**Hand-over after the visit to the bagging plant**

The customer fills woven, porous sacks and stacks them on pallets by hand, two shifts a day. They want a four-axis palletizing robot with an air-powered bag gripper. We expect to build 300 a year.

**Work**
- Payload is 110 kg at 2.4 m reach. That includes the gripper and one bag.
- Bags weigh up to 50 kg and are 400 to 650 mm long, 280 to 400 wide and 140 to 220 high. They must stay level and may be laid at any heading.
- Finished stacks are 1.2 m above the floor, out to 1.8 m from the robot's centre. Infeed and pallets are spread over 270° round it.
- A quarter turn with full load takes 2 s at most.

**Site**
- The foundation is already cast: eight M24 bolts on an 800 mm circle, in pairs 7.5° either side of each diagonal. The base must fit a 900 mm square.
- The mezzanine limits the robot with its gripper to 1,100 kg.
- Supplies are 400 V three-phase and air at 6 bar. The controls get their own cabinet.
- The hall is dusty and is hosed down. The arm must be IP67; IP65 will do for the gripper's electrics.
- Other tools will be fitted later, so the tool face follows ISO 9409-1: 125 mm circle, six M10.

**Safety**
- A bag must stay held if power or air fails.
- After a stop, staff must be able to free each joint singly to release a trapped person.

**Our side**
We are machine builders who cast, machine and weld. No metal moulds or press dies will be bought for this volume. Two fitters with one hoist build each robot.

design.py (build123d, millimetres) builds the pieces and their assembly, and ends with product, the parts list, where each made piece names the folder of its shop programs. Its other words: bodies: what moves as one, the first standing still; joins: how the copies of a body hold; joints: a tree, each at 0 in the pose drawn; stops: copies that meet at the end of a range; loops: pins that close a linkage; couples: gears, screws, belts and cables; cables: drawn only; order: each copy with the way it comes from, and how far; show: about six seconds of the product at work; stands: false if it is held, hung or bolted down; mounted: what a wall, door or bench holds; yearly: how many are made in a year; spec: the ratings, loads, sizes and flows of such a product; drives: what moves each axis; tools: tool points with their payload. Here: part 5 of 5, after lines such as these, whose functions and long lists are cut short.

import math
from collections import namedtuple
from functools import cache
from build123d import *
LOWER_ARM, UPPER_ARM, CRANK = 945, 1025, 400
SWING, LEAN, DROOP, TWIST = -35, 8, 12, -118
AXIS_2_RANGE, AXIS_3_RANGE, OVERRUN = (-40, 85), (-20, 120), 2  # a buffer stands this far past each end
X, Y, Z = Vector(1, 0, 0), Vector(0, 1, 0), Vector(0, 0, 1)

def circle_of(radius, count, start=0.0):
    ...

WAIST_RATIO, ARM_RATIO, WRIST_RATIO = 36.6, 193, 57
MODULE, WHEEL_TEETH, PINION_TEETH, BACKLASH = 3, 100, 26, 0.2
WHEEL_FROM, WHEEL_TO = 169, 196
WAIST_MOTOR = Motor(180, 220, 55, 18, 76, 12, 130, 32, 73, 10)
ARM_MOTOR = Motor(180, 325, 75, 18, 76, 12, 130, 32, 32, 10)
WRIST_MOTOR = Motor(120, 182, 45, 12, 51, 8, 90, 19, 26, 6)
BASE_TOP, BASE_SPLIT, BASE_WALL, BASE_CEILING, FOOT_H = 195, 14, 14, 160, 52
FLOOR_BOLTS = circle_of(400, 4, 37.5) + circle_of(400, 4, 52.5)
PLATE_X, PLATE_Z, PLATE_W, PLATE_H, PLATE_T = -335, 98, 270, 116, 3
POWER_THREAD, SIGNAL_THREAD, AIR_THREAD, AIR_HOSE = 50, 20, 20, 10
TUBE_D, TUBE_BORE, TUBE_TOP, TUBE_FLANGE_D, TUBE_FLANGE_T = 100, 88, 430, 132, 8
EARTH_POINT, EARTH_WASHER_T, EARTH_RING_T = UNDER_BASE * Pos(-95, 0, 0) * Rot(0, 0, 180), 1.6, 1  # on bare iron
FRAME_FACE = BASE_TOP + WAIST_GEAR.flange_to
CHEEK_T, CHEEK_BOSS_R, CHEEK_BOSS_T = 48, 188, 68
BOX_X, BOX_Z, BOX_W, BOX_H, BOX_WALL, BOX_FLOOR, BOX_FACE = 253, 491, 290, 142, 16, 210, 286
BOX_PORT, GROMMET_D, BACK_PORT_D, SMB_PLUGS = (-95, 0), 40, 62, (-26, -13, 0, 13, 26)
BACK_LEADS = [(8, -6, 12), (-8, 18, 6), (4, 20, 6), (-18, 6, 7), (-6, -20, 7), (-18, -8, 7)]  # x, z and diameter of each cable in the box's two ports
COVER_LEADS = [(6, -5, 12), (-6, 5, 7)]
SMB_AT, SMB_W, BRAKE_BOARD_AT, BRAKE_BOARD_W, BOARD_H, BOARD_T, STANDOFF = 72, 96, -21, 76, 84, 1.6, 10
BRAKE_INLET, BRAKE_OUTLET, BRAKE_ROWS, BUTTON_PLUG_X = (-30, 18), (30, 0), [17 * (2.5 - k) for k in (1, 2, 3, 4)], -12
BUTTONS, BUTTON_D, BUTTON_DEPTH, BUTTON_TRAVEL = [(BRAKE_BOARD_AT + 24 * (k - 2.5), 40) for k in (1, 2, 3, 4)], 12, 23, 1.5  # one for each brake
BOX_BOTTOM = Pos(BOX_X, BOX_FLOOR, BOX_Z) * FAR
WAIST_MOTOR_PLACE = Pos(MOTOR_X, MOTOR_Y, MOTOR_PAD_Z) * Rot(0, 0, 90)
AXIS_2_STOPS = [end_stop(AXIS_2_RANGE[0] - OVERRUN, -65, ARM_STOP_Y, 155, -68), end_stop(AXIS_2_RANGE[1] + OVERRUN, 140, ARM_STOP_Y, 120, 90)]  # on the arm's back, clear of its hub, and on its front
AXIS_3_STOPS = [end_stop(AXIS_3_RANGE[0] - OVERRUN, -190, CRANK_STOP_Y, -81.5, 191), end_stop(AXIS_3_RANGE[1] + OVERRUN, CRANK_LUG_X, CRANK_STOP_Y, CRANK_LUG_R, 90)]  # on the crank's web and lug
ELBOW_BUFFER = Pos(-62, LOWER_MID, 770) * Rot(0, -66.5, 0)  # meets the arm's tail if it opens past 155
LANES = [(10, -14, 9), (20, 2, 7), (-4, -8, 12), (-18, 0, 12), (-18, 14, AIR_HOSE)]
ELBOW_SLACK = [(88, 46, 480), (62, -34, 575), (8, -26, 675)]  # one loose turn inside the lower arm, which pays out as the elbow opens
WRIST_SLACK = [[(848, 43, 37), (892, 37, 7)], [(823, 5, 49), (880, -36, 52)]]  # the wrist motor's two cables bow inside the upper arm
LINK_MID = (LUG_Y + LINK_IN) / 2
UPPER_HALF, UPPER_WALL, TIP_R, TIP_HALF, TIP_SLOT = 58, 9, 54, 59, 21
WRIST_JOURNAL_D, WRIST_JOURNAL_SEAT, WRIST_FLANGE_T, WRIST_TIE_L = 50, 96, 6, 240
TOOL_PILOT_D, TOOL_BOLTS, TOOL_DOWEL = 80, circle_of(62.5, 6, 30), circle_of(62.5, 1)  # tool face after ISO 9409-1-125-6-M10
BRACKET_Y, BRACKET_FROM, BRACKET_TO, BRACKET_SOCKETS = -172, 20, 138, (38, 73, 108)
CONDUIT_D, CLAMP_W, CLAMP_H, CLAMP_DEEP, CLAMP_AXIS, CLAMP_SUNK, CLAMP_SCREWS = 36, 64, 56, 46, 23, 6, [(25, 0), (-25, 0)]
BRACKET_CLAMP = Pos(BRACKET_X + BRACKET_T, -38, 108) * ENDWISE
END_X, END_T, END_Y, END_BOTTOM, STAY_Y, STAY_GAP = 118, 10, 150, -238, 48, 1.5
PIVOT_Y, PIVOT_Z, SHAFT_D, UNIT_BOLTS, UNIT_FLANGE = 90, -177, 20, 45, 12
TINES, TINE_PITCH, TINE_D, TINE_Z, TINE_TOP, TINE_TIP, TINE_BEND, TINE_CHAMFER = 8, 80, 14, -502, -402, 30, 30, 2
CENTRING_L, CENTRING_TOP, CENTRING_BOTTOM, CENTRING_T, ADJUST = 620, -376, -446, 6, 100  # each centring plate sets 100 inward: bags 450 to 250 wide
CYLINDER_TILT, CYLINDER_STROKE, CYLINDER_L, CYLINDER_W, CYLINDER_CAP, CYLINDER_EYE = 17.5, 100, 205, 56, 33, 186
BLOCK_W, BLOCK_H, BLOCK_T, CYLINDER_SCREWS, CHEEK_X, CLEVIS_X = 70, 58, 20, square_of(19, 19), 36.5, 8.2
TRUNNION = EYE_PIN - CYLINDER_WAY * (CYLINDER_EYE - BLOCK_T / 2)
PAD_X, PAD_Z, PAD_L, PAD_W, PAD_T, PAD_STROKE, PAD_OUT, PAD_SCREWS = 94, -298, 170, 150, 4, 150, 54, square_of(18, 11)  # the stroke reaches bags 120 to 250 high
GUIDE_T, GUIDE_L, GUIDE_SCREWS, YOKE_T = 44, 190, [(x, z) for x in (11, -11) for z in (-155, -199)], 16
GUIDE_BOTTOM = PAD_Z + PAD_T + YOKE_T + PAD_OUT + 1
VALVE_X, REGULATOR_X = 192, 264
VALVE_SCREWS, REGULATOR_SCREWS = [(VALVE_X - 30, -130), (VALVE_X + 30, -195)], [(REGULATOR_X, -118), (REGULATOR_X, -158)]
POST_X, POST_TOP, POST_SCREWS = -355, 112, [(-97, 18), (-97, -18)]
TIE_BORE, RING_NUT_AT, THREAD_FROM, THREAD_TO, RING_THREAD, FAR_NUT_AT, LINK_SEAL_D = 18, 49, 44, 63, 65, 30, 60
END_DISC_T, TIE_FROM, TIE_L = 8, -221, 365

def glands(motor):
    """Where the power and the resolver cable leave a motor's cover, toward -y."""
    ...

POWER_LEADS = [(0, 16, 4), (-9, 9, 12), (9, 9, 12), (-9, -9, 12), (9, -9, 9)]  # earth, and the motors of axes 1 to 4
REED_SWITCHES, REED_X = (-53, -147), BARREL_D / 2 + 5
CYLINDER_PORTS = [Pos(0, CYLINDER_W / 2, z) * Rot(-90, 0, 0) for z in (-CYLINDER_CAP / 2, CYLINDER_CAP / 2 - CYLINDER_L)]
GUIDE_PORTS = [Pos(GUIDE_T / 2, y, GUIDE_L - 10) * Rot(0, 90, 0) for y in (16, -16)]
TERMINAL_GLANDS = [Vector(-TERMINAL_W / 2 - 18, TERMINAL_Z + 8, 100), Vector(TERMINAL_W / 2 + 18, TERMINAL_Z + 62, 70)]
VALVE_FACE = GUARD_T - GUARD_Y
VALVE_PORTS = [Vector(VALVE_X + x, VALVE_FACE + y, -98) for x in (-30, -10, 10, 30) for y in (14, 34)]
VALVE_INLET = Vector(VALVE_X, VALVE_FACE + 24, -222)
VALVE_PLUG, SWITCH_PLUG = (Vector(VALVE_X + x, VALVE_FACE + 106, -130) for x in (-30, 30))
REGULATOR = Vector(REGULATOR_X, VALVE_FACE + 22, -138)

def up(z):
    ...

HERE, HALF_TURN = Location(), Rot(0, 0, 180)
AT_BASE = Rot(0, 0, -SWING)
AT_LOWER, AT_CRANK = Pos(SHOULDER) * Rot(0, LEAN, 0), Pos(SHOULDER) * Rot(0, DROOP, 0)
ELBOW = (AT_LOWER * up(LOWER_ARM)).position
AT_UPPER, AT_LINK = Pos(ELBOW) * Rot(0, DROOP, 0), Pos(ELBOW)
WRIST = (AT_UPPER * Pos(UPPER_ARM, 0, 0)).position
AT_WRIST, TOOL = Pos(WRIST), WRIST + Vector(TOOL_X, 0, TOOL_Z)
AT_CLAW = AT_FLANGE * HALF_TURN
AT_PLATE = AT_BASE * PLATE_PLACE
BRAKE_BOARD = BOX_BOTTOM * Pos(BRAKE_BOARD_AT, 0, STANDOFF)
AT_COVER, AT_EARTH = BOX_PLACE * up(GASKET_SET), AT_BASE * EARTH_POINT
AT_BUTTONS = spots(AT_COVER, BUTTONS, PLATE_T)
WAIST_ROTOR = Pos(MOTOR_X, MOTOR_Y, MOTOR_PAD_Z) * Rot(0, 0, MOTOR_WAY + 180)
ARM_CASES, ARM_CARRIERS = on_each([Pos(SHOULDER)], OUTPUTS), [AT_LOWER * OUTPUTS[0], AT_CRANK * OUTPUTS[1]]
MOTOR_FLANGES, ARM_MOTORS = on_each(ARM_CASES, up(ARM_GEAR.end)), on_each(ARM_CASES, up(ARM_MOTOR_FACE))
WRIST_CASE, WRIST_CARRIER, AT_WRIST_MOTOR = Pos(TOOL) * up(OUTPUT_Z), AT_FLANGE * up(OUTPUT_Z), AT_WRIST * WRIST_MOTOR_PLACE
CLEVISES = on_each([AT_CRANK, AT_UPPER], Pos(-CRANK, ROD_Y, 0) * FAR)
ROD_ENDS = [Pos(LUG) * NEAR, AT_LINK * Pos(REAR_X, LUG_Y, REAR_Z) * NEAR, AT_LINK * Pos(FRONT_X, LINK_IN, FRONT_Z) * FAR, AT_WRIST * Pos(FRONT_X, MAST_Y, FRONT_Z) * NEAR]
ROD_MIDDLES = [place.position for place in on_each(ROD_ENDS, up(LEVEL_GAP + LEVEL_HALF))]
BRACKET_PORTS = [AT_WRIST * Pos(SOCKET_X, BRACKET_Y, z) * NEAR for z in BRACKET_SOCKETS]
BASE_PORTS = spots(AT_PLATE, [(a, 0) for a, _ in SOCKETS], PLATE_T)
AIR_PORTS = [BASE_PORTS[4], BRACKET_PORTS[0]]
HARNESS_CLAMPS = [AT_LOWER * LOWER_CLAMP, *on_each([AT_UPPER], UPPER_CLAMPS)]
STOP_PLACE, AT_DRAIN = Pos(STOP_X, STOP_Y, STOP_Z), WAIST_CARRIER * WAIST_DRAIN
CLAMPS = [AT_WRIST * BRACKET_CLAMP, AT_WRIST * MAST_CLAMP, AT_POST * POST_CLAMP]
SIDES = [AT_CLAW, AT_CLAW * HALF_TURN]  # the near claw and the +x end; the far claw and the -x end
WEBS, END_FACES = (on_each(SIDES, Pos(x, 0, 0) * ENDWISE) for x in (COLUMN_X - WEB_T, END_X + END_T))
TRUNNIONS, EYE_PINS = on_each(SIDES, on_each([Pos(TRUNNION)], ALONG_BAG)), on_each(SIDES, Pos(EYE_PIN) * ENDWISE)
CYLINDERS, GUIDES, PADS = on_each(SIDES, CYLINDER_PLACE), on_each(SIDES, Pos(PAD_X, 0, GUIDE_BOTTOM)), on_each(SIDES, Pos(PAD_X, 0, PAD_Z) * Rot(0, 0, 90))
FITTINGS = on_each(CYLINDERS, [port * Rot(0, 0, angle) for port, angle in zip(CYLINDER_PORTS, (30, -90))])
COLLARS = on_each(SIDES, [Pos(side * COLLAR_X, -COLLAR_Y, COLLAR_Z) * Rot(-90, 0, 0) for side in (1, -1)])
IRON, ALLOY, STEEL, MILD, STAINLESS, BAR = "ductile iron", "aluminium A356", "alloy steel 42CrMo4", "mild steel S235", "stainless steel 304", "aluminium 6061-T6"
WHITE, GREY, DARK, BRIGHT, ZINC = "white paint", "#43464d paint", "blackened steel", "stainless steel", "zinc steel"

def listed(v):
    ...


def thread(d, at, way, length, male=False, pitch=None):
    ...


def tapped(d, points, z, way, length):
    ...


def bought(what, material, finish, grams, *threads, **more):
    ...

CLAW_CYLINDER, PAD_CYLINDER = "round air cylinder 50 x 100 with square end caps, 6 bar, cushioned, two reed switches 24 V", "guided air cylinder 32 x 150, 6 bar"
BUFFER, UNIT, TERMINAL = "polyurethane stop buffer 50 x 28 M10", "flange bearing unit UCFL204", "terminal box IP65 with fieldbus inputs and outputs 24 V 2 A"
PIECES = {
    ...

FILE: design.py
    "Ring nut": bought("lock nut KMK13 M65x2 with locking insert and set screw", "steel", DARK, 240, thread(RING_THREAD, (0, 0, 0), Z, THREAD_TO - RING_NUT_AT, pitch=2)),
    "Elbow tie rod": {"bought": f"ROD M16x{TIE_L}"}, "Elbow washer": {"bought": "ISO7089 M16"}, "Elbow nut": {"bought": "ISO7040 M16"},
    "Wrist tie rod": {"bought": f"ROD M12x{WRIST_TIE_L}"}, "Wrist nut": {"bought": "ISO7040 M12"},
    "Conduit clamp": bought("conduit holder NW36", "PA6", "black plastic", 70),
    "Tool dowel": {"bought": "ISO2338 10x24"},
    "Bearing unit": bought(UNIT, "cast iron", GREY, 380), "Bearing unit ring": bought(UNIT, "bearing steel 100Cr6", "steel", 80),
    "Claw washer": bought("hardened washer ISO 7092 M10, 10.5 x 18 x 1.6", "steel", ZINC, 2), "Bearing unit nut": {"bought": "ISO7040 M10"}, "Centring screw": {"bought": "ISO4026 M6x6", "finish": BRIGHT},

    "Claw cylinder": bought(CLAW_CYLINDER, "aluminium", "aluminium", 950, *tapped(6, CYLINDER_SCREWS, 0, -Z, 16), *(thread(13.16, port.position, -Y, 10, pitch=1.337) for port in CYLINDER_PORTS)),
    "Claw piston": bought(CLAW_CYLINDER, STAINLESS, "chrome", 450, thread(12, (0, 0, CYLINDER_STROKE + 30), Z, 24, True, 1.25)),
    "Air elbow": bought("push-in elbow G1/4 with flow control, for 8 mm air hose", "brass", "chrome", 25, thread(13.16, (0, 0, 0), -Z, 7, True, 1.337)),
    "Trunnion bush": bought("flanged composite bush 12x14x9", "bronze", "bronze", 4),
    "Trunnion screw": bought("shoulder screw ISO 7379 12 x 10 M10", "steel", DARK, 34, thread(10, (0, 0, -10), -Z, 16, True)),
    "Eye screw": bought("shoulder screw ISO 7379 12 x 32 M10", "steel", DARK, 54, thread(10, (0, 0, -32), -Z, 16, True)),
    "Piston rod nut": {"bought": "ISO4035 M12x1.25"}, "Eye nut": {"bought": "ISO7040 M10"},
    "Rod eye": bought("rod eye ISO 8139 M12x1.25", "steel", ZINC, 110, thread(12, (0, 0, -50), Z, 22, pitch=1.25)),
    "Pad cylinder": bought(PAD_CYLINDER, "aluminium", "aluminium", 1750, *(thread(8, (x, -STAY_Y, z - GUIDE_BOTTOM), Y, 12) for x, z in GUIDE_SCREWS), *(thread(9.73, port.position, -X, 8, pitch=0.907) for port in GUIDE_PORTS)),
    "Air fitting": bought("push-in fitting G1/8 for 6 mm air hose", "brass", "chrome", 8, thread(9.73, (0, 0, 0), -Z, 5.5, True, 0.907)),
    "Pad yoke": bought(PAD_CYLINDER, "steel", "chrome", 750, *tapped(4, [(b, a) for a, b in PAD_SCREWS], -PAD_OUT - 1 - YOKE_T, Z, 12)),
    "Pad screw": {"bought": "ISO10642 M4x12"},
    "Valve terminal": bought("valve terminal, four twin-coil 5/2 solenoid valves 24 V 1 W, each on a double pilot-operated check valve with hand bleed", "aluminium", "#22252b plastic", 1350, *(thread(5, (x, VALVE_FACE, z), Y, 12) for x, z in VALVE_SCREWS)),
    "Regulator": bought("air filter regulator 0.5 to 8 bar with non-return valve, gauge and 24 V pressure switch", "aluminium", "#22252b plastic", 420, *(thread(5, (x, VALVE_FACE, z), Y, 12) for x, z in REGULATOR_SCREWS)),
    "Terminal box": bought(TERMINAL, "aluminium", "light grey paint", 1300), "Terminal lid": bought(TERMINAL, "aluminium", "light grey paint", 250),
    "Bag": bought("filled bag, 730 x 430 x 200", "fabric", "#2f6650 plastic", 25000, prop=True),
}
for journal in ("Near journal", "Far journal"):
    PIECES[journal]["threads"] = [thread(RING_THREAD, (0, 0, THREAD_FROM), Z, THREAD_TO - THREAD_FROM, True, 2)]


def lot(name, count=1, k=1):
    """The k-th lot of so many copies."""
    return [f"{name}-{j}" for j in range((k - 1) * count + 1, k * count + 1)]


def one(*names, k=1):
    return [f"{name}-{k}" for name in names]


def case_of(name, k=1):
    return one(f"{name} reducer case", f"{name} reducer seal", k=k) + lot(f"{name} main bearing", 2, k)


def carrier_of(name, k=1):
    return one(f"{name} reducer carrier", k=k) + lot(f"{name} cycloid disc", 2, k) + lot(f"{name} eccentric shaft", 3, k)


def stator_of(name, k=1):
    return one(*(f"{name} motor {part}" for part in ("housing", "stator", "brake", "resolver", "cover")), k=k) + lot(f"{name} motor bearing", 2, k)


def rotor_of(name, k=1):
    return one(f"{name} motor rotor", f"{name} input gear", f"{name} input screw", k=k)


def pin_of(k):
    return one("Rod spacer", "Rod bearing inner", "Rod pin", "Rod pin screw", k=k)


def eye_of(k):
    return one("Rod bearing outer", "Rod circlip", "Rod guide ring", "Pivot cap", k=k)


def clevis_of(k):
    return one("Clevis pin", "Clevis sleeve", "Sleeve screw", "Drive bearing inner", k=k) + lot("Clevis pin screw", 2, k)


CLAWS, ARM_AXES, AXES = {1: "near", 2: "far"}, {1: "axis 2", 2: "axis 3"}, (1, 2, 3, 4)
BODIES = {
    "base": ["Base-1"],
    "frame": [*one("Frame", "Stop pin", "Stop pin screw", "Tube seal", "Measurement board", "Brake release board", "Cover gasket", "Board cover", "Cover seal", "Port seal", "Waist case O-ring"), *case_of("Waist"), *stator_of("Waist"), *lot("Waist case screw", 16),
              *(c for k in ARM_AXES for c in case_of("Arm", k) + stator_of("Arm", k) + one("Motor flange", "Flange O-ring", k=k)), *lot("Arm case screw", 32), *lot("Motor flange screw", 16),
              *lot("Motor screw", 12), *lot("Motor O-ring", 3), *lot("Oil plug", 5), *lot("Standoff", 8), *lot("Board screw", 8), *lot("Cover screw", 14)[6:], *pin_of(1),
              *lot("Gasket limiter", 8), *lot("Brake switch", 4), *lot("Brake switch nut", 4), *lot("Shoulder buffer", 2), *lot("Crank buffer", 2), "End disc-2"],
    **{f"brake button {k}": one("Brake button", k=k) for k in AXES},
    "centre gear": ["Waist centre gear-1"],
    "axis 1 rotor": one("Waist motor rotor", "Waist pinion", "Shaft washer", "Shaft screw"),
    **{f"{axis} rotor": rotor_of("Arm", k) for k, axis in ARM_AXES.items()},
    "lower arm": [*one("Lower arm", "Arm buffer", "Elbow buffer", "Crank bearing outer", "Near journal", "Far journal", "Link shim", "End disc", "Elbow tie rod", "Elbow washer", "Elbow cap"), *carrier_of("Arm", 1),
                  *one("Elbow spacer", "Elbow spacer shim", "Harness clamp"), *lot("Harness screw", 2), *lot("Joint washer", 12),
                  *lot("Arm reducer plug", 6), *lot("Lower arm screw", 12), *lot("Elbow bearing cone", 4), *lot("Ring nut", 2), *lot("Elbow nut", 2)],
    "crank": [*one("Crank", "Crank journal", "Crank bearing inner"), *carrier_of("Arm", 2), *lot("Crank screw", 6), *lot("Joint washer", 6, 3), *lot("Crank screw O-ring", 6), "Crank dowel-1", *clevis_of(1)],
    "drive rod": ["Drive rod-1", *lot("Drive bearing outer", 2), *lot("Drive circlip", 2), *lot("Drive guide ring", 2)],
    "upper arm": [*one("Upper arm", "Tail buffer"), *lot("Elbow bearing cup", 2), *lot("Elbow seal", 2), *clevis_of(2), *lot("Wrist bearing cup", 2), *lot("Wrist seal", 2),
                  *lot("Elbow inner seal", 2), *lot("Wrist inner seal", 2), *lot("Harness clamp", 3)[1:], *lot("Harness screw", 6)[2:]],
    "rear rod": ["Rear rod-1", *eye_of(1), *eye_of(2)],
    "elbow link": [*one("Elbow link", "Link seal", "Link cap", "Link cap O-ring"), *lot("Elbow bearing cup", 2, 2), *pin_of(2), *pin_of(3)],
    "upper rod": ["Upper rod-1", *eye_of(3), *eye_of(4)],
    "wrist": [*one("Wrist housing", "Wrist tie rod", "Wrist motor O-ring", "Wrist case O-ring", "Hose bracket", "Mast post", "Mast strap", "Wrist spacer", "Wrist spacer shim"), "Oil plug-6", *case_of("Wrist"), *stator_of("Wrist"), *pin_of(4), *lot("Pivot cap", 2, 3),
              *(c for name in ("Wrist journal", "Wrist shim", "Wrist bearing cone", "Wrist nut", "Post sleeve", "Mast screw", "Conduit clamp") for c in lot(name, 2)), *lot("Wrist case screw", 12), *lot("Wrist motor screw", 4), *lot("Clamp screw", 4),
              *lot("Signal socket", 5)[3:], *lot("Signal socket nut", 5)[3:], *one("Air union", "Air union nut", k=2)],
    "axis 4 rotor": rotor_of("Wrist"),
    "claw frame": [*one("Tool flange", "Centring ring", "Tool dowel", "Mounting plate", "Valve guard", "Valve terminal", "Regulator", "Terminal box", "Terminal lid", "Conduit post"), *carrier_of("Wrist"),
                   *(c for name in ("Side plate", "Side grommet", "Web plate", "End plate", "Pad cylinder", "Post screw") for c in lot(name, 2)),
                   *(c for name in ("Stay", "Trunnion cheek", "Trunnion bush", "Bearing unit", "Valve screw", "Web grommet", "Air fitting") for c in lot(name, 4)),
                   *(c for name in ("Bearing unit screw", "Bearing unit nut", "Pad cylinder screw", "End screw") for c in lot(name, 8)), *lot("Claw washer", 8), *lot("Flange washer", 6), "Oil plug-7", *lot("Tool flange screw", 6), *lot("Claw screw", 6), "Conduit clamp-3", *lot("Clamp screw", 2, 3)],
    "bag": ["Bag-1"],
}
for k, side in CLAWS.items():
    BODIES[f"{side} claw"] = [*one("Claw shaft", "Crossbar", "Tine bar", "Eye screw", "Eye nut", k=k), *lot("Tine", TINES, k), *lot("Tine bar screw", 4, k),
                              *(c for name in ("Swing arm", "Bearing unit ring", "Clevis lug") for c in lot(name, 2, k)),
                              *one("Shaft washer", "Shaft screw", k=2 * k), *one("Shaft washer", "Shaft screw", k=2 * k + 1)]
    BODIES[f"{side} centring plate"] = [*one("Centring plate", k=k), *(c for name in ("Centring gusset", "Centring collar", "Centring screw") for c in lot(name, 2, k))]
    BODIES[f"{side} cylinder"] = [*one("Claw cylinder", "Trunnion block", k=k), *lot("Cylinder screw", 4, k), *lot("Air elbow", 2, k), *lot("Trunnion screw", 2, k)]
    BODIES[f"{side} piston"] = one("Claw piston", "Piston rod nut", "Rod eye", k=k)
    BODIES[f"pad {k}"] = [*one("Pad yoke", "Pad", k=k), *lot("Pad screw", 4, k)]


def joined(how, *pairs):
    """Each copy of the first list to the copy that follows it."""
    return [[copy, other, how] for copies, other in pairs for copy in copies]


JOINS = [
    *joined("press", (["Tube seal-1", "Port seal-1"], "Frame-1"), (one("Crank bearing outer", "Elbow cap", "Near journal", "Far journal"), "Lower arm-1"), (lot("Roof plug", 8), "Base-1"), (["Crank dowel-1"], "Crank-1"), (["Waist case O-ring-1"], "Waist reducer case-1"),
            (lot("Elbow bearing cup", 2) + lot("Elbow seal", 2) + lot("Wrist bearing cup", 2) + lot("Wrist seal", 2) + lot("Elbow inner seal", 2) + lot("Wrist inner seal", 2), "Upper arm-1"), (lot("Elbow bearing cup", 2, 2) + ["Link seal-1", "Link cap O-ring-1"], "Elbow link-1"), (["Link cap O-ring-1"], "Link cap-1"),
            (lot("Drive bearing outer", 2) + lot("Drive guide ring", 2), "Drive rod-1"), (lot("Pivot cap", 2) + lot("Rod guide ring", 2), "Rear rod-1"), (lot("Pivot cap", 2, 2) + lot("Rod guide ring", 2, 2), "Upper rod-1"),
            (lot("Pivot cap", 2, 3) + lot("Wrist journal", 2), "Wrist housing-1"), (["Tool dowel-1", "Centring ring-1"], "Mounting plate-1"),
            *((one("Trunnion bush", k=k), f"Trunnion cheek-{k}") for k in range(1, 5))),
    # TIG fillet welds, each between pieces of one metal
    *joined("weld", (["Mast strap-1", *lot("Post sleeve", 2)], "Mast post-1"), (lot("Side plate", 2) + lot("Web plate", 2), "Mounting plate-1")),
    *(join for k in CLAWS for join in joined(
        "weld", (lot("Side plate", 2) + lot("Stay", 2, k), f"Web plate-{k}"), (lot("Stay", 2, k) + lot("Side plate", 2), f"End plate-{k}"), (lot("Trunnion cheek", 2, k), f"Side plate-{k}"),
        (lot("Swing arm", 2, k) + lot("Clevis lug", 2, k), f"Crossbar-{k}"), (lot("Tine", TINES, k), f"Tine bar-{k}"),
        (lot("Centring gusset", 2, k), f"Centring plate-{k}"), *((one("Centring gusset", k=j), f"Centring collar-{j}") for j in (2 * k - 1, 2 * k)))),
]


def way_of(place, way=Z):
    """A direction of a place, in the product's frame."""
    return (place * Pos(way)).position - place.position


def joint(name, on, moves, at, axis, kind="hinge", **more):
    return {"name": name, "type": kind, "on": on, "moves": moves, "at": listed(at), "axis": listed(axis), **more}


PAD_RANGE, BAG_FALL = [PAD_OUT - PAD_STROKE, PAD_OUT], 300
OPEN = {f"{side} stroke": -CYLINDER_STROKE for side in CLAWS.values()}
# Axes 2 and 3 each have their whole range, but the controller also keeps the elbow between 25 and 155 degrees, and axis 4 within 180 each way
JOINTS = [
    joint("axis 1", "base", "frame", (0, 0, FRAME_FACE), Z, range=[-165 - SWING, 165 - SWING]),
    joint("axis 2", "frame", "lower arm", ARM_CASES[0].position, Y, range=[end - LEAN for end in AXIS_2_RANGE], after={"axis 3": 22.5 - DROOP}),
    joint("axis 3", "frame", "crank", ARM_CASES[1].position, Y, range=[end - DROOP for end in AXIS_3_RANGE], after={"axis 2": 50 - LEAN}),
    joint("axis 4", "wrist", "claw frame", WRIST_CASE.position, Z, range=[-300 - TWIST, 300 - TWIST]),
    joint("elbow", "lower arm", "upper arm", ELBOW, Y),
    joint("crank pin", "crank", "drive rod", CLEVISES[0].position, Y),
    joint("link pivot", "lower arm", "elbow link", ELBOW + Y * LINK_MID, Y),
    joint("lug pin", "frame", "rear rod", ROD_MIDDLES[0], Y),
    joint("link pin", "elbow link", "upper rod", ROD_MIDDLES[2], Y),
    joint("wrist pivot", "upper arm", "wrist", WRIST, Y),
    joint("centre gear", "frame", "centre gear", (0, 0, BASE_TOP + WHEEL_FROM), Z),
    joint("axis 1 rotor", "frame", "axis 1 rotor", WAIST_ROTOR.position, Z),
    *(joint(f"{axis} rotor", "frame", f"{axis} rotor", ARM_MOTORS[k - 1].position, Y) for k, axis in ARM_AXES.items()),
    joint("axis 4 rotor", "wrist", "axis 4 rotor", AT_WRIST_MOTOR.position, Z),
    *(j for (k, side), place in zip(CLAWS.items(), SIDES) for j in (
        joint(f"{side} claw", "claw frame", f"{side} claw", (place * Pos(0, -PIVOT_Y, PIVOT_Z)).position, way_of(place, X)),
        joint(f"{side} trunnion", "claw frame", f"{side} cylinder", (place * Pos(TRUNNION)).position, way_of(place, X)),
        joint(f"{side} stroke", f"{side} cylinder", f"{side} piston", CYLINDERS[k - 1].position, way_of(CYLINDERS[k - 1]), "slide", range=[-CYLINDER_STROKE, 0]),
        joint(f"{side} centring", f"{side} claw", f"{side} centring plate", COLLARS[2 * k - 2].position, way_of(place, Y), "slide", range=[0, ADJUST], comes_out=True, holds_by=[f"Centring screw-{2 * k}", f"Tine-{TINES * k - 6}"]),
        joint(f"pad {k}", "claw frame", f"pad {k}", GUIDES[k - 1].position, Z, "slide", range=PAD_RANGE))),
    *(joint(f"brake button {k}", "frame", f"brake button {k}", place.position, -Y, "slide", range=[0, BUTTON_TRAVEL]) for k, place in zip(AXES, AT_BUTTONS)),
    joint("bag", "claw frame", "bag", TOOL + Z * TINE_Z, -Z, "slide", range=[0, BAG_FALL], loose=True, after=OPEN),
]
LOOPS = [
    {"between": ["drive rod", "upper arm"], "at": listed(CLEVISES[1].position), "axis": listed(Y)},
    {"between": ["rear rod", "elbow link"], "at": listed(ROD_MIDDLES[1]), "axis": listed(Y)},
    {"between": ["upper rod", "wrist"], "at": listed(ROD_MIDDLES[3]), "axis": listed(Y)},
    *({"between": [f"{side} piston", f"{side} claw"], "at": listed(place.position), "axis": listed(way_of(place))} for side, place in zip(CLAWS.values(), EYE_PINS)),
]
COUPLES = [
    {"follows": "centre gear", "drive": "axis 1", "ratio": -WAIST_RATIO, "between": ["Waist centre gear-1", "Waist reducer carrier-1"], "unit": True},
    {"follows": "axis 1 rotor", "drive": "centre gear", "ratio": -WHEEL_TEETH / PINION_TEETH, "between": ["Waist pinion-1", "Waist centre gear-1"]},
    *({"follows": f"{axis} rotor", "drive": axis, "ratio": ARM_RATIO, "between": [f"Arm input gear-{k}", f"Arm eccentric shaft-{3 * k}"], "unit": True} for k, axis in ARM_AXES.items()),
    {"follows": "axis 4 rotor", "drive": "axis 4", "ratio": WRIST_RATIO, "between": ["Wrist input gear-1", "Wrist eccentric shaft-1"], "unit": True},
]
# Rated: the motor's torque x the ratio x 0.85, or x 0.83 with the waist's spur stage. Within the elbow's limits, weight and payload ask 3,000 N m of axis 2 and 2,100 of axis 3.
# Top speed is 3,400, 3,540, 3,860 and 3,800 rpm at the motors; at 1.25 N m/A the large ones then give back 292 V at most, and lifting asks 6.8 kW of axis 2.
# A claw's cylinder holds it shut with 181 N m; a 50 kg bag at full swing opens it with 122.
DRIVES = [
    {"joint": "axis 1", "by": one("Waist motor stator", "Waist motor rotor"), "rated": 2100, "peak": 5000, "speed": 145, "brake": True},
    *({"joint": axis, "by": one("Arm motor stator", "Arm motor rotor", k=k), "rated": 3900, "peak": 7000, "speed": speed, "brake": True} for (k, axis), speed in zip(ARM_AXES.items(), (110, 120))),
    {"joint": "axis 4", "by": one("Wrist motor stator", "Wrist motor rotor"), "rated": 190, "peak": 400, "speed": 400, "brake": True},
    *({"joint": f"{side} stroke", "by": one("Claw cylinder", "Claw piston", k=k), "rated": 990, "peak": 1170, "speed": 170} for k, side in CLAWS.items()),
    *({"joint": f"pad {k}", "by": one("Pad cylinder", "Pad yoke", k=k), "rated": 410, "peak": 480, "speed": 300} for k in CLAWS),
]
STOPS = [
    *({"joint": "axis 2", "at": end + way * OVERRUN - LEAN, "between": ["Lower arm-1", buffer]} for end, way, buffer in zip(AXIS_2_RANGE, (-1, 1), lot("Shoulder buffer", 2))),
    *({"joint": "axis 3", "at": end + way * OVERRUN - DROOP, "between": ["Crank-1", buffer]} for end, way, buffer in zip(AXIS_3_RANGE, (-1, 1), lot("Crank buffer", 2))),
    *({"joint": f"{side} stroke", "at": end, "between": one("Claw piston", "Claw cylinder", k=k)} for k, side in CLAWS.items() for end in (-CYLINDER_STROKE, 0)),
    *({"joint": f"pad {k}", "at": end, "between": one("Pad yoke", "Pad cylinder", k=k)} for k in CLAWS for end in PAD_RANGE),
]


def put(copies, way=None, travel=100):
    return {"put": copies, **({"from": listed(way), "travel": travel} if way else {})}


def put_along(copies, *moves):
    return {"put": copies, "path": [listed(move) for move in moves]}


def built(name, way, travel, *steps):
    """A group that is built on the bench, and put in as one."""
    return [{"group": name, "steps": list(steps)}, put([f"@{name}"], way, travel)]


def ports(out, names, numbers):
    """Sockets from outside, then their nuts from inside."""
    return [put([f"{name}{nut}-{k}" for name, ks in zip(names, numbers) for k in ks], out * side, 22) for nut, side in (("", 1), (" nut", -1))]


def shoulder_drive(k, out):
    return [
        put(one("Flange O-ring", k=k), out, 30), put(one("Motor flange", k=k), out, 60), put(lot("Motor flange screw", 8, k) + lot("Oil plug", 5)[2 * k - 1:2 * k + 1], out, 60),
        *built(f"{ARM_AXES[k]} motor", out, 120, put(stator_of("Arm", k) + one("Arm motor rotor", k=k)), put([f"Motor O-ring-{k + 1}"], -out, 60), put(one("Arm input gear", k=k), -out, 60), put(one("Arm input screw", k=k), -out, 60)),
        put(lot("Motor screw", 4, k + 1), out, 60),
    ]


def eye_steps(name, k, out):
    return [put(one(f"{name} bearing outer", f"{name} bearing inner", k=k), out, 60), put(one(f"{name} circlip", k=k), out, 40), put(one(f"{name} guide ring", k=k), -out, 20)]


def pivot_steps(name):
    """Into the upper arm: the inner seals, the spacer with the shim that sets the preload, the bearings packed with grease, the outer seals."""
    sides = ((1, -Y), (2, Y))
    return [*(put(one(f"{name} inner seal", k=k), out, 60) for k, out in sides), put(one(f"{name} spacer"), -Y, 160), put(one(f"{name} spacer shim"), -Y, 50),
            *(put(copies, out, 50) for k, out in sides for copies in (one(f"{name} bearing cup", f"{name} bearing cone", k=k), one(f"{name} seal", k=k)))]


def harness_steps(k, place, to_window):
    """A clamp goes in by the nearest window and along the arm to its screws."""
    return [put_along(one("Harness clamp", k=k), Y * -5, way_of(place, Vector(to_window)), Y * -220), put(lot("Harness screw", 2, k), Y, 40)]


def rod_pin_steps(k):
    return [put(one(name, k=k), way_of(ROD_ENDS[k - 1]), 70) for name in ("Rod pin", "Rod pin screw", "Pivot cap")]


def levelling_rod(name, ends, way):
    """Its bearings go in on the bench; each spacer is held in the eye by grease."""
    steps = [step for k in ends for step in eye_steps("Rod", k, way_of(ROD_ENDS[k - 1])) + [put(one("Rod spacer", k=k), -way_of(ROD_ENDS[k - 1]), 20)]]
    return [*built(name.lower(), way, 300, put(one(name)), *steps), *(step for k in ends for step in rod_pin_steps(k))]


def claw_steps(k):
    along, out, rod = way_of(SIDES[k - 1], X), way_of(SIDES[k - 1], -Y), way_of(CYLINDERS[k - 1])
    pair = lambda name, travel, first=2 * k - 1: [put([f"{name}-{first + j}"], way, travel) for j, way in enumerate((along, -along))]
    side = CLAWS[k]
    return [
        *built(f"{side} claw", out - Z * 0.3, 400, put(one("Crossbar", k=k)), *pair("Swing arm", 40), put(lot("Clevis lug", 2, k), Z, 60)),
        put(one("Claw shaft", k=k), along, 400), *pair("Shaft washer", 20, 2 * k), *pair("Shaft screw", 40, 2 * k),
        *built(f"{side} tines", -Z, 200, put(one("Tine bar", k=k)), put(lot("Tine", TINES, k), -out, 40),
               *built(f"{side} centring plate", -out, 220, put(one("Centring plate", k=k)), put(lot("Centring gusset", 2, k), -out, 40), put(lot("Centring collar", 2, k), -Z, 30)), put(lot("Centring screw", 2, k), -Z, 20)),
        put(lot("Tine bar screw", 4, k), out, 50),
        *built(f"{side} cylinder", out + Z * 0.3, 150, put(one("Claw cylinder", "Claw piston", k=k)), put(one("Trunnion block", k=k), rod, 170), put(lot("Cylinder screw", 4, k), rod, 40),
               put(one("Piston rod nut", k=k), rod, 40), put(one("Rod eye", k=k), rod, 40), put(lot("Air elbow", 2, k), along, 20)),
        *pair("Trunnion screw", 40), put(one("Eye screw", k=k), along, 55), put(one("Eye nut", k=k), -along, 25),
    ]


def claw_frame_steps(k):
    along, out = way_of(SIDES[k - 1], X), way_of(SIDES[k - 1], -Y)
    return [put(lot("Stay", 2, k), along, 80), put(one("End plate", k=k), along, 60), put(lot("Trunnion cheek", 2, k), out, 60)]


def claw_fitting_steps(k):
    along, out = way_of(SIDES[k - 1], X), way_of(SIDES[k - 1], -Y)
    units = [c for j in ((1, 4), (2, 3))[k - 1] for c in one("Bearing unit", "Bearing unit ring", k=j)]
    return [
        put(lot("Web grommet", 2, k), along, 150), put(one("Side grommet", k=k), out, 200),
        put([f"Trunnion bush-{2 * k - 1}"], -along, 20), put([f"Trunnion bush-{2 * k}"], along, 20), put(units, along, 60),
        put(lot("Claw washer", 4, k), along, 20), put(lot("Bearing unit screw", 4, k), along, 55), put(lot("Bearing unit nut", 4, k), -along, 22),
        put(one("Pad cylinder", "Pad yoke", k=k), -Z, 260), put(lot("Pad cylinder screw", 4, k), out, 120), put(lot("Air fitting", 2, k), along, 20),
    ]


REAR, BAG_WAY, BAG_SIDE = way_of(AT_PLATE), way_of(AT_CLAW, X), way_of(AT_CLAW, -Y)
ORDER = [
    put(["Base-1"]), *(put(one(name), -Z, 30) for name in ("Earth washer", "Earth terminal", "Earth screw")), put(lot("Roof plug", 8), Z, 20),
    *built("turntable", Z, 300, put(["Frame-1"]),
           *built("waist reducer", -Z, 200, put(case_of("Waist") + carrier_of("Waist") + ["Waist centre gear-1"]), put(["Waist case O-ring-1"], Z, 90), put(["Tube O-ring-1"], -Z, 30)),
           put(lot("Waist case screw", 16), -Z, 60), put(["Stop pin-1"], -Z, 110), put(["Tube seal-1", "Oil plug-1", "End disc-2"], Z, 30), put(["Stop pin screw-1"], Z, 40)),
    put(one("Drain union", "Drain hose"), way_of(AT_DRAIN), 30),
    put(lot("Waist carrier screw", 12), -Z, 70), put(["Cable tube-1"], -Z, 300), put(lot("Tube screw", 3), -Z, 40),
    *built("connector plate", REAR, 120, put(["Connector plate-1"]), *ports(REAR, ("Power socket", "Signal socket", "Air union"), ([1], [1, 2, 3], [1]))), put(lot("Cover screw", 6), REAR, 60),
    *built("axis 1 motor", Z, 150, put(stator_of("Waist") + ["Waist motor rotor-1"]), put(["Motor O-ring-1"], -Z, 90), *(put(one(name), -Z, 60) for name in ("Waist pinion", "Shaft washer", "Shaft screw"))), put(lot("Motor screw", 4), Z, 60),
    put(lot("Standoff", 8), Y), put(one("Measurement board", "Brake release board"), Y), put(lot("Board screw", 8), Y), put(["Port seal-1"], Y, 120), put(["Cover gasket-1"], Y, 20), put(lot("Gasket limiter", 8), Y, 20),
    *built("board cover", Y, 40, put(["Board cover-1"]), put(["Cover seal-1"], Y, 15), put(lot("Brake switch", 4) + lot("Brake button", 4), Y, 30), put(lot("Brake switch nut", 4), -Y, 30)), put(lot("Cover screw", 14)[6:], Y, 30),
    put(case_of("Arm", 1) + carrier_of("Arm", 1) + lot("Arm reducer plug", 6), Y, 150), put(lot("Arm case screw", 16, 1), Y, 60),
    {"group": "lower arm", "steps": [put(["Lower arm-1"]), put(one("Crank bearing outer", "Crank bearing inner"), -Y, 40), put(["Arm buffer-1"], way_of(AT_LOWER, -X), 40), put(["Elbow buffer-1"], way_of(AT_LOWER * ELBOW_BUFFER), 30),
                                     *harness_steps(1, AT_LOWER, (-8, 0, 190))]},
    put_along(["@lower arm"], Y * -8, Z * 500), put(lot("Joint washer", 12), -Y, 220), put(lot("Lower arm screw", 12), -Y, 280),
    put(["Crank-1"], -X, 500), put(["Crank journal-1", "Crank dowel-1"], -Y, 160), put(case_of("Arm", 2) + carrier_of("Arm", 2), -Y, 150),
    put(lot("Crank screw O-ring", 6), -Y, 50), put(lot("Joint washer", 6, 3), -Y, 50), put(lot("Arm case screw", 16, 2) + lot("Crank screw", 6), -Y, 150),
    *(put([buffer], way_of(place), 32) for buffer, place in zip(lot("Shoulder buffer", 2) + lot("Crank buffer", 2), AXIS_2_STOPS + AXIS_3_STOPS)),
    *shoulder_drive(1, Y), *shoulder_drive(2, -Y),
    *built("upper arm", Z, 300, put(["Upper arm-1"]), put(["Tail buffer-1"], way_of(AT_UPPER), 40),
           *pivot_steps("Elbow"), *pivot_steps("Wrist"), *harness_steps(2, AT_UPPER, (-160, 0, 6.5)), *harness_steps(3, AT_UPPER, (-122, 0, 16))),
    put(["Near journal-1"], -Y), put(["Far journal-1"], Y), put(["Ring nut-1"], -Y),
    *built("elbow link", -Y, 120, put(["Elbow link-1"]), put(one("Elbow bearing cup", "Elbow bearing cone", k=3), Y, 50), put(["Link seal-1"], Y, 20), put(one("Elbow bearing cup", "Elbow bearing cone", k=4), -Y, 70)),
    put(["Link shim-1"], -Y, 50), put(["End disc-1"], -Y, 50), put(["Elbow tie rod-1"], -Y, 400), put(["Elbow washer-1"], Y, 50), put(["Elbow nut-2"], Y, 50), put(["Elbow nut-1"], -Y, 40),
    put(["Ring nut-2"], Y, 30), *built("link cap", -Y, 20, put(["Link cap-1"]), put(["Link cap O-ring-1"], Y, 20)), put(["Elbow cap-1"], Y, 30),
    *built("drive rod", -X, 200, put(["Drive rod-1"]), *eye_steps("Drive", 1, Y), *eye_steps("Drive", 2, Y)),
    put(lot("Clevis pin", 2), Y), put(lot("Clevis pin screw", 4), Y, 30), put(lot("Clevis sleeve", 2), -Y, 45), put(lot("Sleeve screw", 2), -Y, 45),
    *levelling_rod("Rear rod", (1, 2), -Y),
    *built("wrist", X, 200, put(["Wrist housing-1"]), *built("wrist reducer", -Z, 100, put(case_of("Wrist") + carrier_of("Wrist")), put(["Wrist case O-ring-1"], Z, 30), put(["Oil plug-7"], -Z, 30)),
           put(lot("Wrist case screw", 12), -Z, 60), put(["Oil plug-6"], Y, 30), put(["Tool flange-1"], -Z, 20), put(lot("Tool flange screw", 6), -Z, 50),
           *built("axis 4 motor", Z, 60, put(stator_of("Wrist") + ["Wrist motor rotor-1"]), *(put(one(name), -Z, 50) for name in ("Wrist motor O-ring", "Wrist input gear", "Wrist input screw"))), put(lot("Wrist motor screw", 4), Z, 40)),
    put(["Wrist shim-1"], -Y, 40), put(["Wrist shim-2"], Y, 40), put(["Wrist journal-1"], -Y), put(["Wrist journal-2"], Y), put(["Wrist tie rod-1"], -Y, 260), put(["Wrist nut-1"], -Y, 30), put(["Wrist nut-2"], Y, 30), put(["Pivot cap-5"], -Y, 20), put(["Pivot cap-6"], Y, 20),
    *levelling_rod("Upper rod", (3, 4), Z),
    *built("hose bracket", X, 100, put(["Hose bracket-1"]), *ports(-Y, ("Signal socket", "Air union"), ([4, 5], [2])), put(["Conduit clamp-1"], X, 20), put(lot("Clamp screw", 2), X, 70)),
    *built("mast post", X, 100, put(["Mast post-1"]), put(lot("Post sleeve", 2), X, 50), put(["Mast strap-1"], Y, 20), put(["Conduit clamp-2"], -Y, 20), put(lot("Clamp screw", 2, 2), -Y, 70)), put(lot("Mast screw", 2), X, 70),
    *built("claw", -Z, 200, put(["Mounting plate-1"]), put(lot("Web plate", 2), -Z, 60), put(lot("Side plate", 2), -Z, 260), *claw_frame_steps(1), *claw_frame_steps(2), *claw_fitting_steps(1), *claw_fitting_steps(2),
           put(["Valve guard-1"], BAG_WAY, 60), put(lot("End screw", 4), BAG_WAY, 30), put(["Valve terminal-1"], BAG_WAY, 160), put(["Regulator-1"], BAG_WAY, 80), put(lot("Valve screw", 4), BAG_SIDE, 30),
           put(["Terminal box-1"], -BAG_WAY, 60), put(lot("End screw", 4, 2), -BAG_WAY, 150), put(["Terminal lid-1"], -BAG_WAY, 30), *claw_steps(1), *claw_steps(2),
           put(one("Centring ring", "Tool dowel", "Conduit post"), Z, 30), put(lot("Post screw", 2), Z, 30), put(["Conduit clamp-3"], -BAG_WAY, 20), put(lot("Clamp screw", 2, 3), -BAG_WAY, 70)),
    *(put_along([f"Flange washer-{k}"], Z * -3, way_of(AT_CLAW, Vector(spot)) * -0.25, Z * -330, BAG_WAY * 500) for k, spot in enumerate(TOOL_BOLTS, 1)),
    put_along(lot("Claw screw", 6), Z * -330, BAG_WAY * 500), put(["Pad-1"], BAG_WAY, 400), put(["Pad-2"], -BAG_WAY, 400), put(lot("Pad screw", 8), -Z, 30),
    *(put_along([f"Floor bolt-{k}"], Z * 60, way_of(AT_BASE, Vector(spot)) * 6) for k, spot in enumerate(FLOOR_BOLTS, 1)),
    put(["Bag-1"], BAG_WAY, 800),
]


def on(body, place, *points):
    """Points of a cable on a body, in a place's coordinates; a fourth entry sets the way it runs there."""
    return [(body, (place * Pos(p[:3])).position, way_of(place, Vector(p[3])) if len(p) > 3 else None) for p in points]


def cable(d, finish, *runs):
    points, through = [p for run in runs for p in run], []
    for k, (body, at, way) in enumerate(points):
        if way is None:
            before, after = at - points[k - 1][1], points[k + 1][1] - at
            way = before.normalized() * after.length + after.normalized() * before.length
        through.append([body, listed(at), listed(way.normalized())])
    return {"d": d, "finish": finish, "through": through}


def backward(run):
    return [(body, at, way and -way) for body, at, way in run[::-1]]


def from_base(port, a, b, lane):
    """From a socket, under the waist reducer and up the cable tube, in one of nine lanes."""
    (x, y), = circle_of(28, 1, 40 * lane)
    foot = AT_BASE.inverse() * Pos(x, y, 0)
    return [*on("base", BASE_PORTS[port], (a, b, 20, -Z), (a, b, -30, -Z)), *on("base", AT_BASE, (foot.position.X - 70, foot.position.Y, 75 - foot.position.X / 2, X)),
            *on("base", HERE, (x, y, BASE_CEILING - 10, Z), (x, y, 200, Z)), *on("frame", HERE, (x, y, TUBE_TOP + 5, Z))]


def into_motor(body, place, motor, k):
    """The last stretch, into the power (0) or the resolver (1) gland."""
    at = glands(motor)[k]
    return on(body, place, (*at, Y), (*(at + Y * 24), Y))


def from_box(k, lead):
    """From a plug of the measurement board out through the port in the far cheek."""
    z, (a, b, _) = BOX_Z + SMB_PLUGS[k], BACK_LEADS[lead]
    return on("frame", HERE, (BOX_X - SMB_AT + 40, BOX_FLOOR + STANDOFF + 13, z, Y), (255, 266 - a / 2, z, X), (310 + a, 266 - a / 2, (z + BOX_Z + b) / 2, X), *through_port(lead))


def through_port(lead):
    a, b, _ = BACK_LEADS[lead]
    return [(BOX_X - BOX_PORT[0] + a, y, BOX_Z + b, -Y) for y in (BOX_FLOOR + 4, BOX_FLOOR - CHEEK_T - 2)]


def through_cover(lead):
    a, b, _ = COVER_LEADS[lead]
    return on("frame", AT_COVER, *((BOX_PORT[0] - a, b, z, Z) for z in (-4, PLATE_T + 4)))


def up_the_arms(lane, tip, slack=None):
    """From the frame through both arms to the wrist, gripped by three clamps, with slack below the elbow and a belly ahead of its spacer; tip: where it passes the wrist's spacer; slack."""
    y, v, _ = LANES[lane]
    grip = lambda body, k: on(body, HARNESS_CLAMPS[k], *((x, -v, UPPER_HALF - UPPER_WALL - y, X) for x in (-16, 16)))
    return [*on("frame", HERE, (215 + v, y + 20, 570, (0.5, 0, 1))), *on("lower arm", AT_LOWER, (50 + v, y + 14, 150, Z)), *grip("lower arm", 0),
            *on("lower arm", AT_LOWER, *((a + 1.1 * v, b + 1.1 * y, z) for a, b, z in ELBOW_SLACK), (18 + v, y + 11, 800, (0.15, 0, 1))),
            *on("upper arm", AT_UPPER, (62 + v, y + 11, -30), (84 + v, y + 11, 66 - v / 2), (180, y, 112 - v, X)), *grip("upper arm", 1), *on("upper arm", AT_UPPER, (500, y, 79 - v)), *grip("upper arm", 2),
            *on("upper arm", AT_UPPER, *(slack or [(880, y * 0.8, 22 - v)]), (UPPER_ARM - 20, *tip, X))]


def to_shoulder(k, gland, side):
    """The loop that hangs under a shoulder motor, up into a gland."""
    x = (ARM_MOTORS[k] * Pos(glands(ARM_MOTOR)[gland])).position.X
    return on("frame", HERE, (x + side * 8, side * 440 + 10, 520 - 14 * gland)) + into_motor("frame", ARM_MOTORS[k], ARM_MOTOR, gland)


def to_bracket(k, *loop):
    """The loop under the wrist, up to a socket of the hose bracket."""
    return on("wrist", AT_WRIST, *loop) + on("wrist", BRACKET_PORTS[k], (0, 0, 34, -Z), (0, 0, 5, -Z))


def to_conduit(k, a, b, reach):
    """From a socket of the hose bracket round the post into the conduit."""
    z, x, y = BRACKET_SOCKETS[k], BRACKET_CLAMP.position.X + CLAMP_AXIS + a, BRACKET_CLAMP.position.Y + b
    return on("wrist", BRACKET_PORTS[k], (0, 0, -2, -Z), (0, 0, -18, -Z)) + on("wrist", AT_WRIST, (reach, -110, z - 4 - 8 * k), (reach - 4, y - 22, 22 + 8 * k), (x, y, 74, Z), (x, y, 100, Z))


def from_conduit(a, b, *points):
    return on("claw frame", AT_CLAW, *((POST_X - CLAMP_AXIS + a, b, z, -Z) for z in (70, 44)), *points)


def from_valve(k, *points):
    return on("claw frame", AT_CLAW, (*(VALVE_PORTS[k] - Z * 10), Z), (*(VALVE_PORTS[k] + Z * 6), Z), *points)


def into_elbow(k, side):
    return on(f"{side} cylinder", FITTINGS[k], (34, 0, 15.5, -X), (10, 0, 15.5, -X))

def into_guide(k, port):
    return on("claw frame", GUIDES[k] * GUIDE_PORTS[port], (0, 0, 16, -Z), (0, 0, 3, -Z))


def into_terminals(k, a, b):
    at, way = TERMINAL_GLANDS[k] + Vector(0, a, b), X * -math.copysign(1, TERMINAL_GLANDS[k].X)
    return on("claw frame", END_FACES[1], (*at, way), (*(at + way * 24), way), (way.X * -8, at.Y, 48, -Z))


def reed_lead(k, side, upper=False):
    """From the switch that senses the claw shut, or from the upper one that senses it open."""
    points = [(REED_X, 0, REED_SWITCHES[1], X), (45, -2, -130, Z), (45, -10, -75, Z), (58, -16, -56, X)] if upper else [(REED_X, 0, REED_SWITCHES[0], X), (54, -12, -48, X)]
    return on(f"{side} cylinder", CYLINDERS[k], *points)


BLACK, PALE, BLUE, EARTH = "black rubber", "#dcdcdc rubber", "#2f8fdc plastic", "#9acd32 plastic"
# Electrics. The controller, its four drives, fuses, contactors and two-channel stop circuit stand in their own cabinet; a stop cuts motor power and the brake rail, but not the rescue rail.
# The robot works behind a fence whose gate is in that circuit; the valves have two coils and check valves, so neither a stop nor a burst hose opens the claws.
# The base's hollow is a wet room that drains at its rim: the cables have no joint in it, and the sockets' backs are potted.
#   Motor rail, 3 x 400 V from the drives: power socket -> 4 x 4 mm2 to each large motor (19 A, 35 A peak), 4 x 1.5 mm2 to the wrist motor (3.5 A, 9 A peak).
#   Earth: the fourth core of each motor cable, and 4 mm2 from the power socket to a screw of its own in the base; the socket's shell bonds the connector plate.
#   Measurement rail, 24 V 0.3 A, and serial bus: signal socket 1 -> measurement board; its battery keeps the turn counts.
#   Brake rail, 24 V 3.5 A, switched by the controller and the stop circuit: signal socket 1 -> brake release board (5 A fuse, a diode to each brake) -> brake lead -> measurement board's plugs.
#   Rescue rail, 24 V 3.5 A, live after a stop, or fed at the socket from any 24 V source: signal socket 1 -> brake release board (5 A fuse, a switch to each brake) -> the same lead;
#   a twin lead from that board to each of the four buttons in the cover, which frees its brake while it is held.
#   Each motor's resolver, thermistor and brake (24 V, 1 A; wrist 0.5 A): one cable from the measurement board.
#   Claw rail, 24 V 2 A, and fieldbus: signal sockets 2 and 3 -> bracket sockets -> conduit -> terminal box -> four reed switches, and valve terminal -> eight coils and the pressure switch.
#   Air, 6 bar: union -> bracket union -> conduit -> non-return valve and regulator -> valve terminal -> one valve with pilot-operated checks each for the two claw and the two pad cylinders.
CABLES = [
    cable(4, EARTH, on("base", BASE_PORTS[0], (*POWER_LEADS[0][:2], 20, -Z), (*POWER_LEADS[0][:2], -30, -Z)), on("base", AT_EARTH, (55, 0, EARTH_WASHER_T + 2.8, -X), (17, 0, EARTH_WASHER_T + 2.8, -X))),
    *(cable(3, BLACK, on("frame", BRAKE_BOARD, (BUTTON_PLUG_X, row, 8, Z)), on("frame", BOX_BOTTOM, ((BRAKE_BOARD_AT + BUTTON_PLUG_X + a) / 2, (row + b) / 2, 36)), on("frame", place, (0, 0, 2 - BUTTON_DEPTH, Z)))
      for row, (a, b), place in zip(BRAKE_ROWS, BUTTONS, AT_BUTTONS)),
    cable(12, BLACK, from_base(0, *POWER_LEADS[1][:2], 3), on("frame", HERE, (10, 75, 520), (50, 150, 590)), into_motor("frame", WAIST_MOTOR_PLACE, WAIST_MOTOR, 0)),
    cable(12, PALE, from_base(0, *POWER_LEADS[2][:2], 2), on("frame", HERE, (70, 50, 492), (250, 70, 478)), backward(on("frame", HERE, *through_port(0))), through_cover(0), to_shoulder(0, 0, 1)),
    cable(12, PALE, from_base(0, *POWER_LEADS[3][:2], 7), on("frame", HERE, (70, -60, 490), (225, -135, 474, -Y), (232, -200, 474, -Y)), to_shoulder(1, 0, -1)),
    cable(9, BLACK, from_base(0, *POWER_LEADS[4][:2], 1), on("frame", HERE, (95, 28, 505)), up_the_arms(0, (-14, 28), WRIST_SLACK[0]), on("wrist", AT_WRIST, (66, 11, 28)), into_motor("wrist", AT_WRIST_MOTOR, WRIST_MOTOR, 0)),
    cable(6, BLACK, from_base(1, -3, 0, 4), on("frame", HERE, (20, 45, 515), (250, 90, 508)), backward(from_box(4, 1))),
    cable(6, BLACK, from_base(1, 3, 0, 5), on("frame", HERE, (15, 20, 528), (250, 78, 518)), backward(on("frame", HERE, *through_port(2))), on("frame", BRAKE_BOARD, (-51, 22, 34, X), (*BRAKE_INLET, 12, -Z))),
    cable(5, BLACK, on("frame", BRAKE_BOARD, (*BRAKE_OUTLET, 12, Z), (51, 18, 36)), on("frame", BOX_BOTTOM, (SMB_AT - 26, 34, STANDOFF + 12, -Z))),
    cable(7, BLACK, from_box(3, 3), on("frame", HERE, (250, 108, 500), (90, 104, 560)), into_motor("frame", WAIST_MOTOR_PLACE, WAIST_MOTOR, 1)),
    cable(7, PALE, from_box(2, 0)[:2], on("frame", HERE, (305, 255, BOX_Z + 4, X)), through_cover(1), to_shoulder(0, 1, 1)),
    cable(7, PALE, from_box(0, 4), on("frame", HERE, (310, 0, 460), (280, -135, 480, -Y), (276, -200, 480, -Y)), to_shoulder(1, 1, -1)),
    cable(7, BLACK, from_box(1, 5), on("frame", HERE, (270, 75, 490)), up_the_arms(1, (13, 30), WRIST_SLACK[1])[1:], on("wrist", AT_WRIST, (63, 4, 8)), into_motor("wrist", AT_WRIST_MOTOR, WRIST_MOTOR, 1)),
    cable(12, BLACK, from_base(2, 0, 0, 0), on("frame", HERE, (100, 4, 492)), up_the_arms(2, (13, -28)), to_bracket(2, (76, 8, -110), (84, -60, -214), (122, -232, -90), (215, -280, 50))),
    cable(12, BLACK, from_base(3, 0, 0, 8), on("frame", HERE, (100, -18, 500)), up_the_arms(3, (0, -28)), to_bracket(1, (64, -2, -110), (70, -64, -204), (128, -218, -92), (222, -268, 26))),
    cable(AIR_HOSE, BLUE, from_base(4, 0, 0, 6), on("frame", HERE, (70, -28, 520)), up_the_arms(4, (-13, -28)), to_bracket(0, (76, -18, -110), (92, -80, -192), (146, -205, -108), (232, -256, -14))),
    # 1,090 hang free between the mast and the claw; the longest way, round the wrist to the claw's post at the rear, is 1,030
    cable(CONDUIT_D, BLACK, on("wrist", CLAMPS[0], (0, -CLAMP_H / 2, CLAMP_AXIS, Y), (0, CLAMP_H / 2 + 10, CLAMP_AXIS, Y)), on("wrist", AT_WRIST, (290, 20, 380), (282, 62, 530, Z), (350, -22, 642)),
          on("wrist", CLAMPS[1], (0, CLAMP_H / 2 + 6, CLAMP_AXIS, -Y), (0, -CLAMP_H / 2 - 6, CLAMP_AXIS, -Y)), on("wrist", AT_WRIST, (450, -460, 216), (360, -526, 138)),
          on("claw frame", Pos(WRIST), (146, -416, 40)), on("claw frame", CLAMPS[2], (0, CLAMP_H / 2 + 10, CLAMP_AXIS, -Y), (0, -CLAMP_H / 2, CLAMP_AXIS, -Y))),
    cable(AIR_HOSE, BLUE, to_conduit(0, 6, -6, 366)), cable(9, BLACK, to_conduit(1, -7, -3, 356)), cable(9, BLACK, to_conduit(2, 2, 7, 380)),
    cable(AIR_HOSE, BLUE, from_conduit(-7, -3, (-368, -22, -60), (-292, -100, -127), (-200, -128, -108), (-120, -88, -66), (-64, -72, -56, X), (0, -20, -50), (70, 66, -50, X), (190, 84, -66), (REGULATOR_X, 70, -104),
                                 (*(REGULATOR + Vector(0, 42, 16)), -Y), (*(REGULATOR + Vector(0, 26, 16)), -Y))),
    cable(9, BLACK, from_conduit(5, -6, (-352, -22, -32), (-300, -96, -72), (-236, -128, -78)), into_terminals(1, 0, 3)),
    cable(9, BLACK, from_conduit(3, 7, (-350, 30, -30), (-306, 112, -100), (-262, 130, -134)), into_terminals(0, 0, 4)),
    cable(AIR_HOSE, BLUE, on("claw frame", AT_CLAW, (*(REGULATOR + Vector(0, 26, -16)), Y), (*(REGULATOR + Vector(0, 42, -16)), Y), (250, 50, -215), (212, 4, -266), (*(VALVE_INLET - Z * 4), Z), (*(VALVE_INLET + Z * 12), Z))),
    cable(6, BLUE, from_valve(0), into_guide(0, 1)), cable(6, BLUE, from_valve(1), into_guide(0, 0)),
    cable(8, BLUE, from_valve(2, (156, -100, -48), (70, -200, -44)), into_elbow(0, "near")),
    cable(8, BLUE, from_valve(3, (176, -80, -28), (96, -250, -70), (56, -306, -16)), into_elbow(1, "near")),
    cable(8, BLUE, from_valve(5, (176, 70, -40), (70, 150, -26), (-26, 185, -28)), into_elbow(2, "far")),
    cable(8, BLUE, from_valve(4, (196, 50, -22), (70, 166, -18), (-62, 236, -40), (-60, 300, -24)), into_elbow(3, "far")),
    cable(6, BLUE, from_valve(6, (190, -70, -58), (70, -76, -66, -X), (-70, -76, -68, -X), (-140, -72, -44), (-166, -42, -42)), into_guide(1, 0)),
    cable(6, BLUE, from_valve(7, (206, 20, -56), (70, 74, -66, -X), (-70, 72, -52, -X), (-140, 70, -43), (-166, 42, -42)), into_guide(1, 1)),
    cable(3, BLACK, on("claw frame", AT_CLAW, (*(REGULATOR + Vector(40, 26, 0)), Y), (REGULATOR_X + 4, 72, -136), (*SWITCH_PLUG, -Y))),
    cable(6, BLACK, on("claw frame", AT_CLAW, (*VALVE_PLUG, Y), (146, 88, -94), (70, 82, -58, -X), (-70, 80, -64, -X), (-170, 104, -84), (-212, 118, -124)), into_terminals(0, 3, -5)),
    cable(3, BLACK, reed_lead(0, "near"), on("claw frame", AT_CLAW, (-6, -170, -36), (0, -116, -58, Y), (-70, -84, -58, -X), (-160, -104, -72)), into_terminals(1, 0, -6)),
    cable(3, BLACK, reed_lead(1, "far"), on("claw frame", AT_CLAW, (6, 170, -46), (0, 116, -58, -Y), (-70, 84, -54, -X), (-180, 118, -80), (-218, 124, -130)), into_terminals(0, -5, -5)),
    cable(3, BLACK, reed_lead(0, "near", True), on("claw frame", AT_CLAW, (-10, -170, -30), (-2, -116, -52, Y), (-70, -82, -52, -X), (-160, -108, -68)), into_terminals(1, 4, -6)),
    cable(3, BLACK, reed_lead(1, "far", True), on("claw frame", AT_CLAW, (10, 170, -40), (2, 116, -52, -Y), (-70, 81, -50, -X), (-180, 122, -76), (-218, 128, -128)), into_terminals(0, -7, -1)),
]

product = {
    "name": "Four-axis palletizing robot with pneumatic bag claw",
    "yearly": 300,
    "pieces": PIECES, "bodies": BODIES, "joins": JOINS, "joints": JOINTS, "loops": LOOPS, "couples": COUPLES, "drives": DRIVES, "stops": STOPS, "cables": CABLES, "order": ORDER,
    "tools": [{"on": "Tool flange-1", "at": listed(TOOL), "payload_kg": 110}],
    "show": [
        {"move": {"axis 2": -14, "axis 3": -14}, "seconds": 1},
        {"move": {"axis 1": 170, "axis 4": 150}, "seconds": 1.8},
        {"move": {"axis 2": 42, "axis 3": 22}, "seconds": 1.2},
        {"move": {**OPEN, "pad 1": PAD_OUT, "pad 2": PAD_OUT}, "seconds": 0.6},
        {"move": {"bag": 150}, "seconds": 0.4},
    ],
    "stands": False,
    "mounted": ["Base-1", *lot("Floor bolt", 8)],
    "spec": {
        "grams": 991000,  # the arm's 931 kg and the claw's 60
        "volts": 400, "watts": 3700, "ip": 67,  # the arm's; the claw's electrics are IP65
        "mates": [["Base-1", "PCD 800"], ["Tool flange-1", "PCD 125"]],
        "loads": [{"on": "Tool flange-1", "newtons": 1100}, *({"on": f"Tine bar-{k}", "newtons": 250} for k in CLAWS)],  # 110 kg on the flange; a bag of 50 kg
        "flows": [{"of": "air", "bar": 6, "in": listed((AIR_PORTS[0] * up(10)).position), "out": listed((AIR_PORTS[1] * up(-10)).position), "bore": 7}],
    },
}
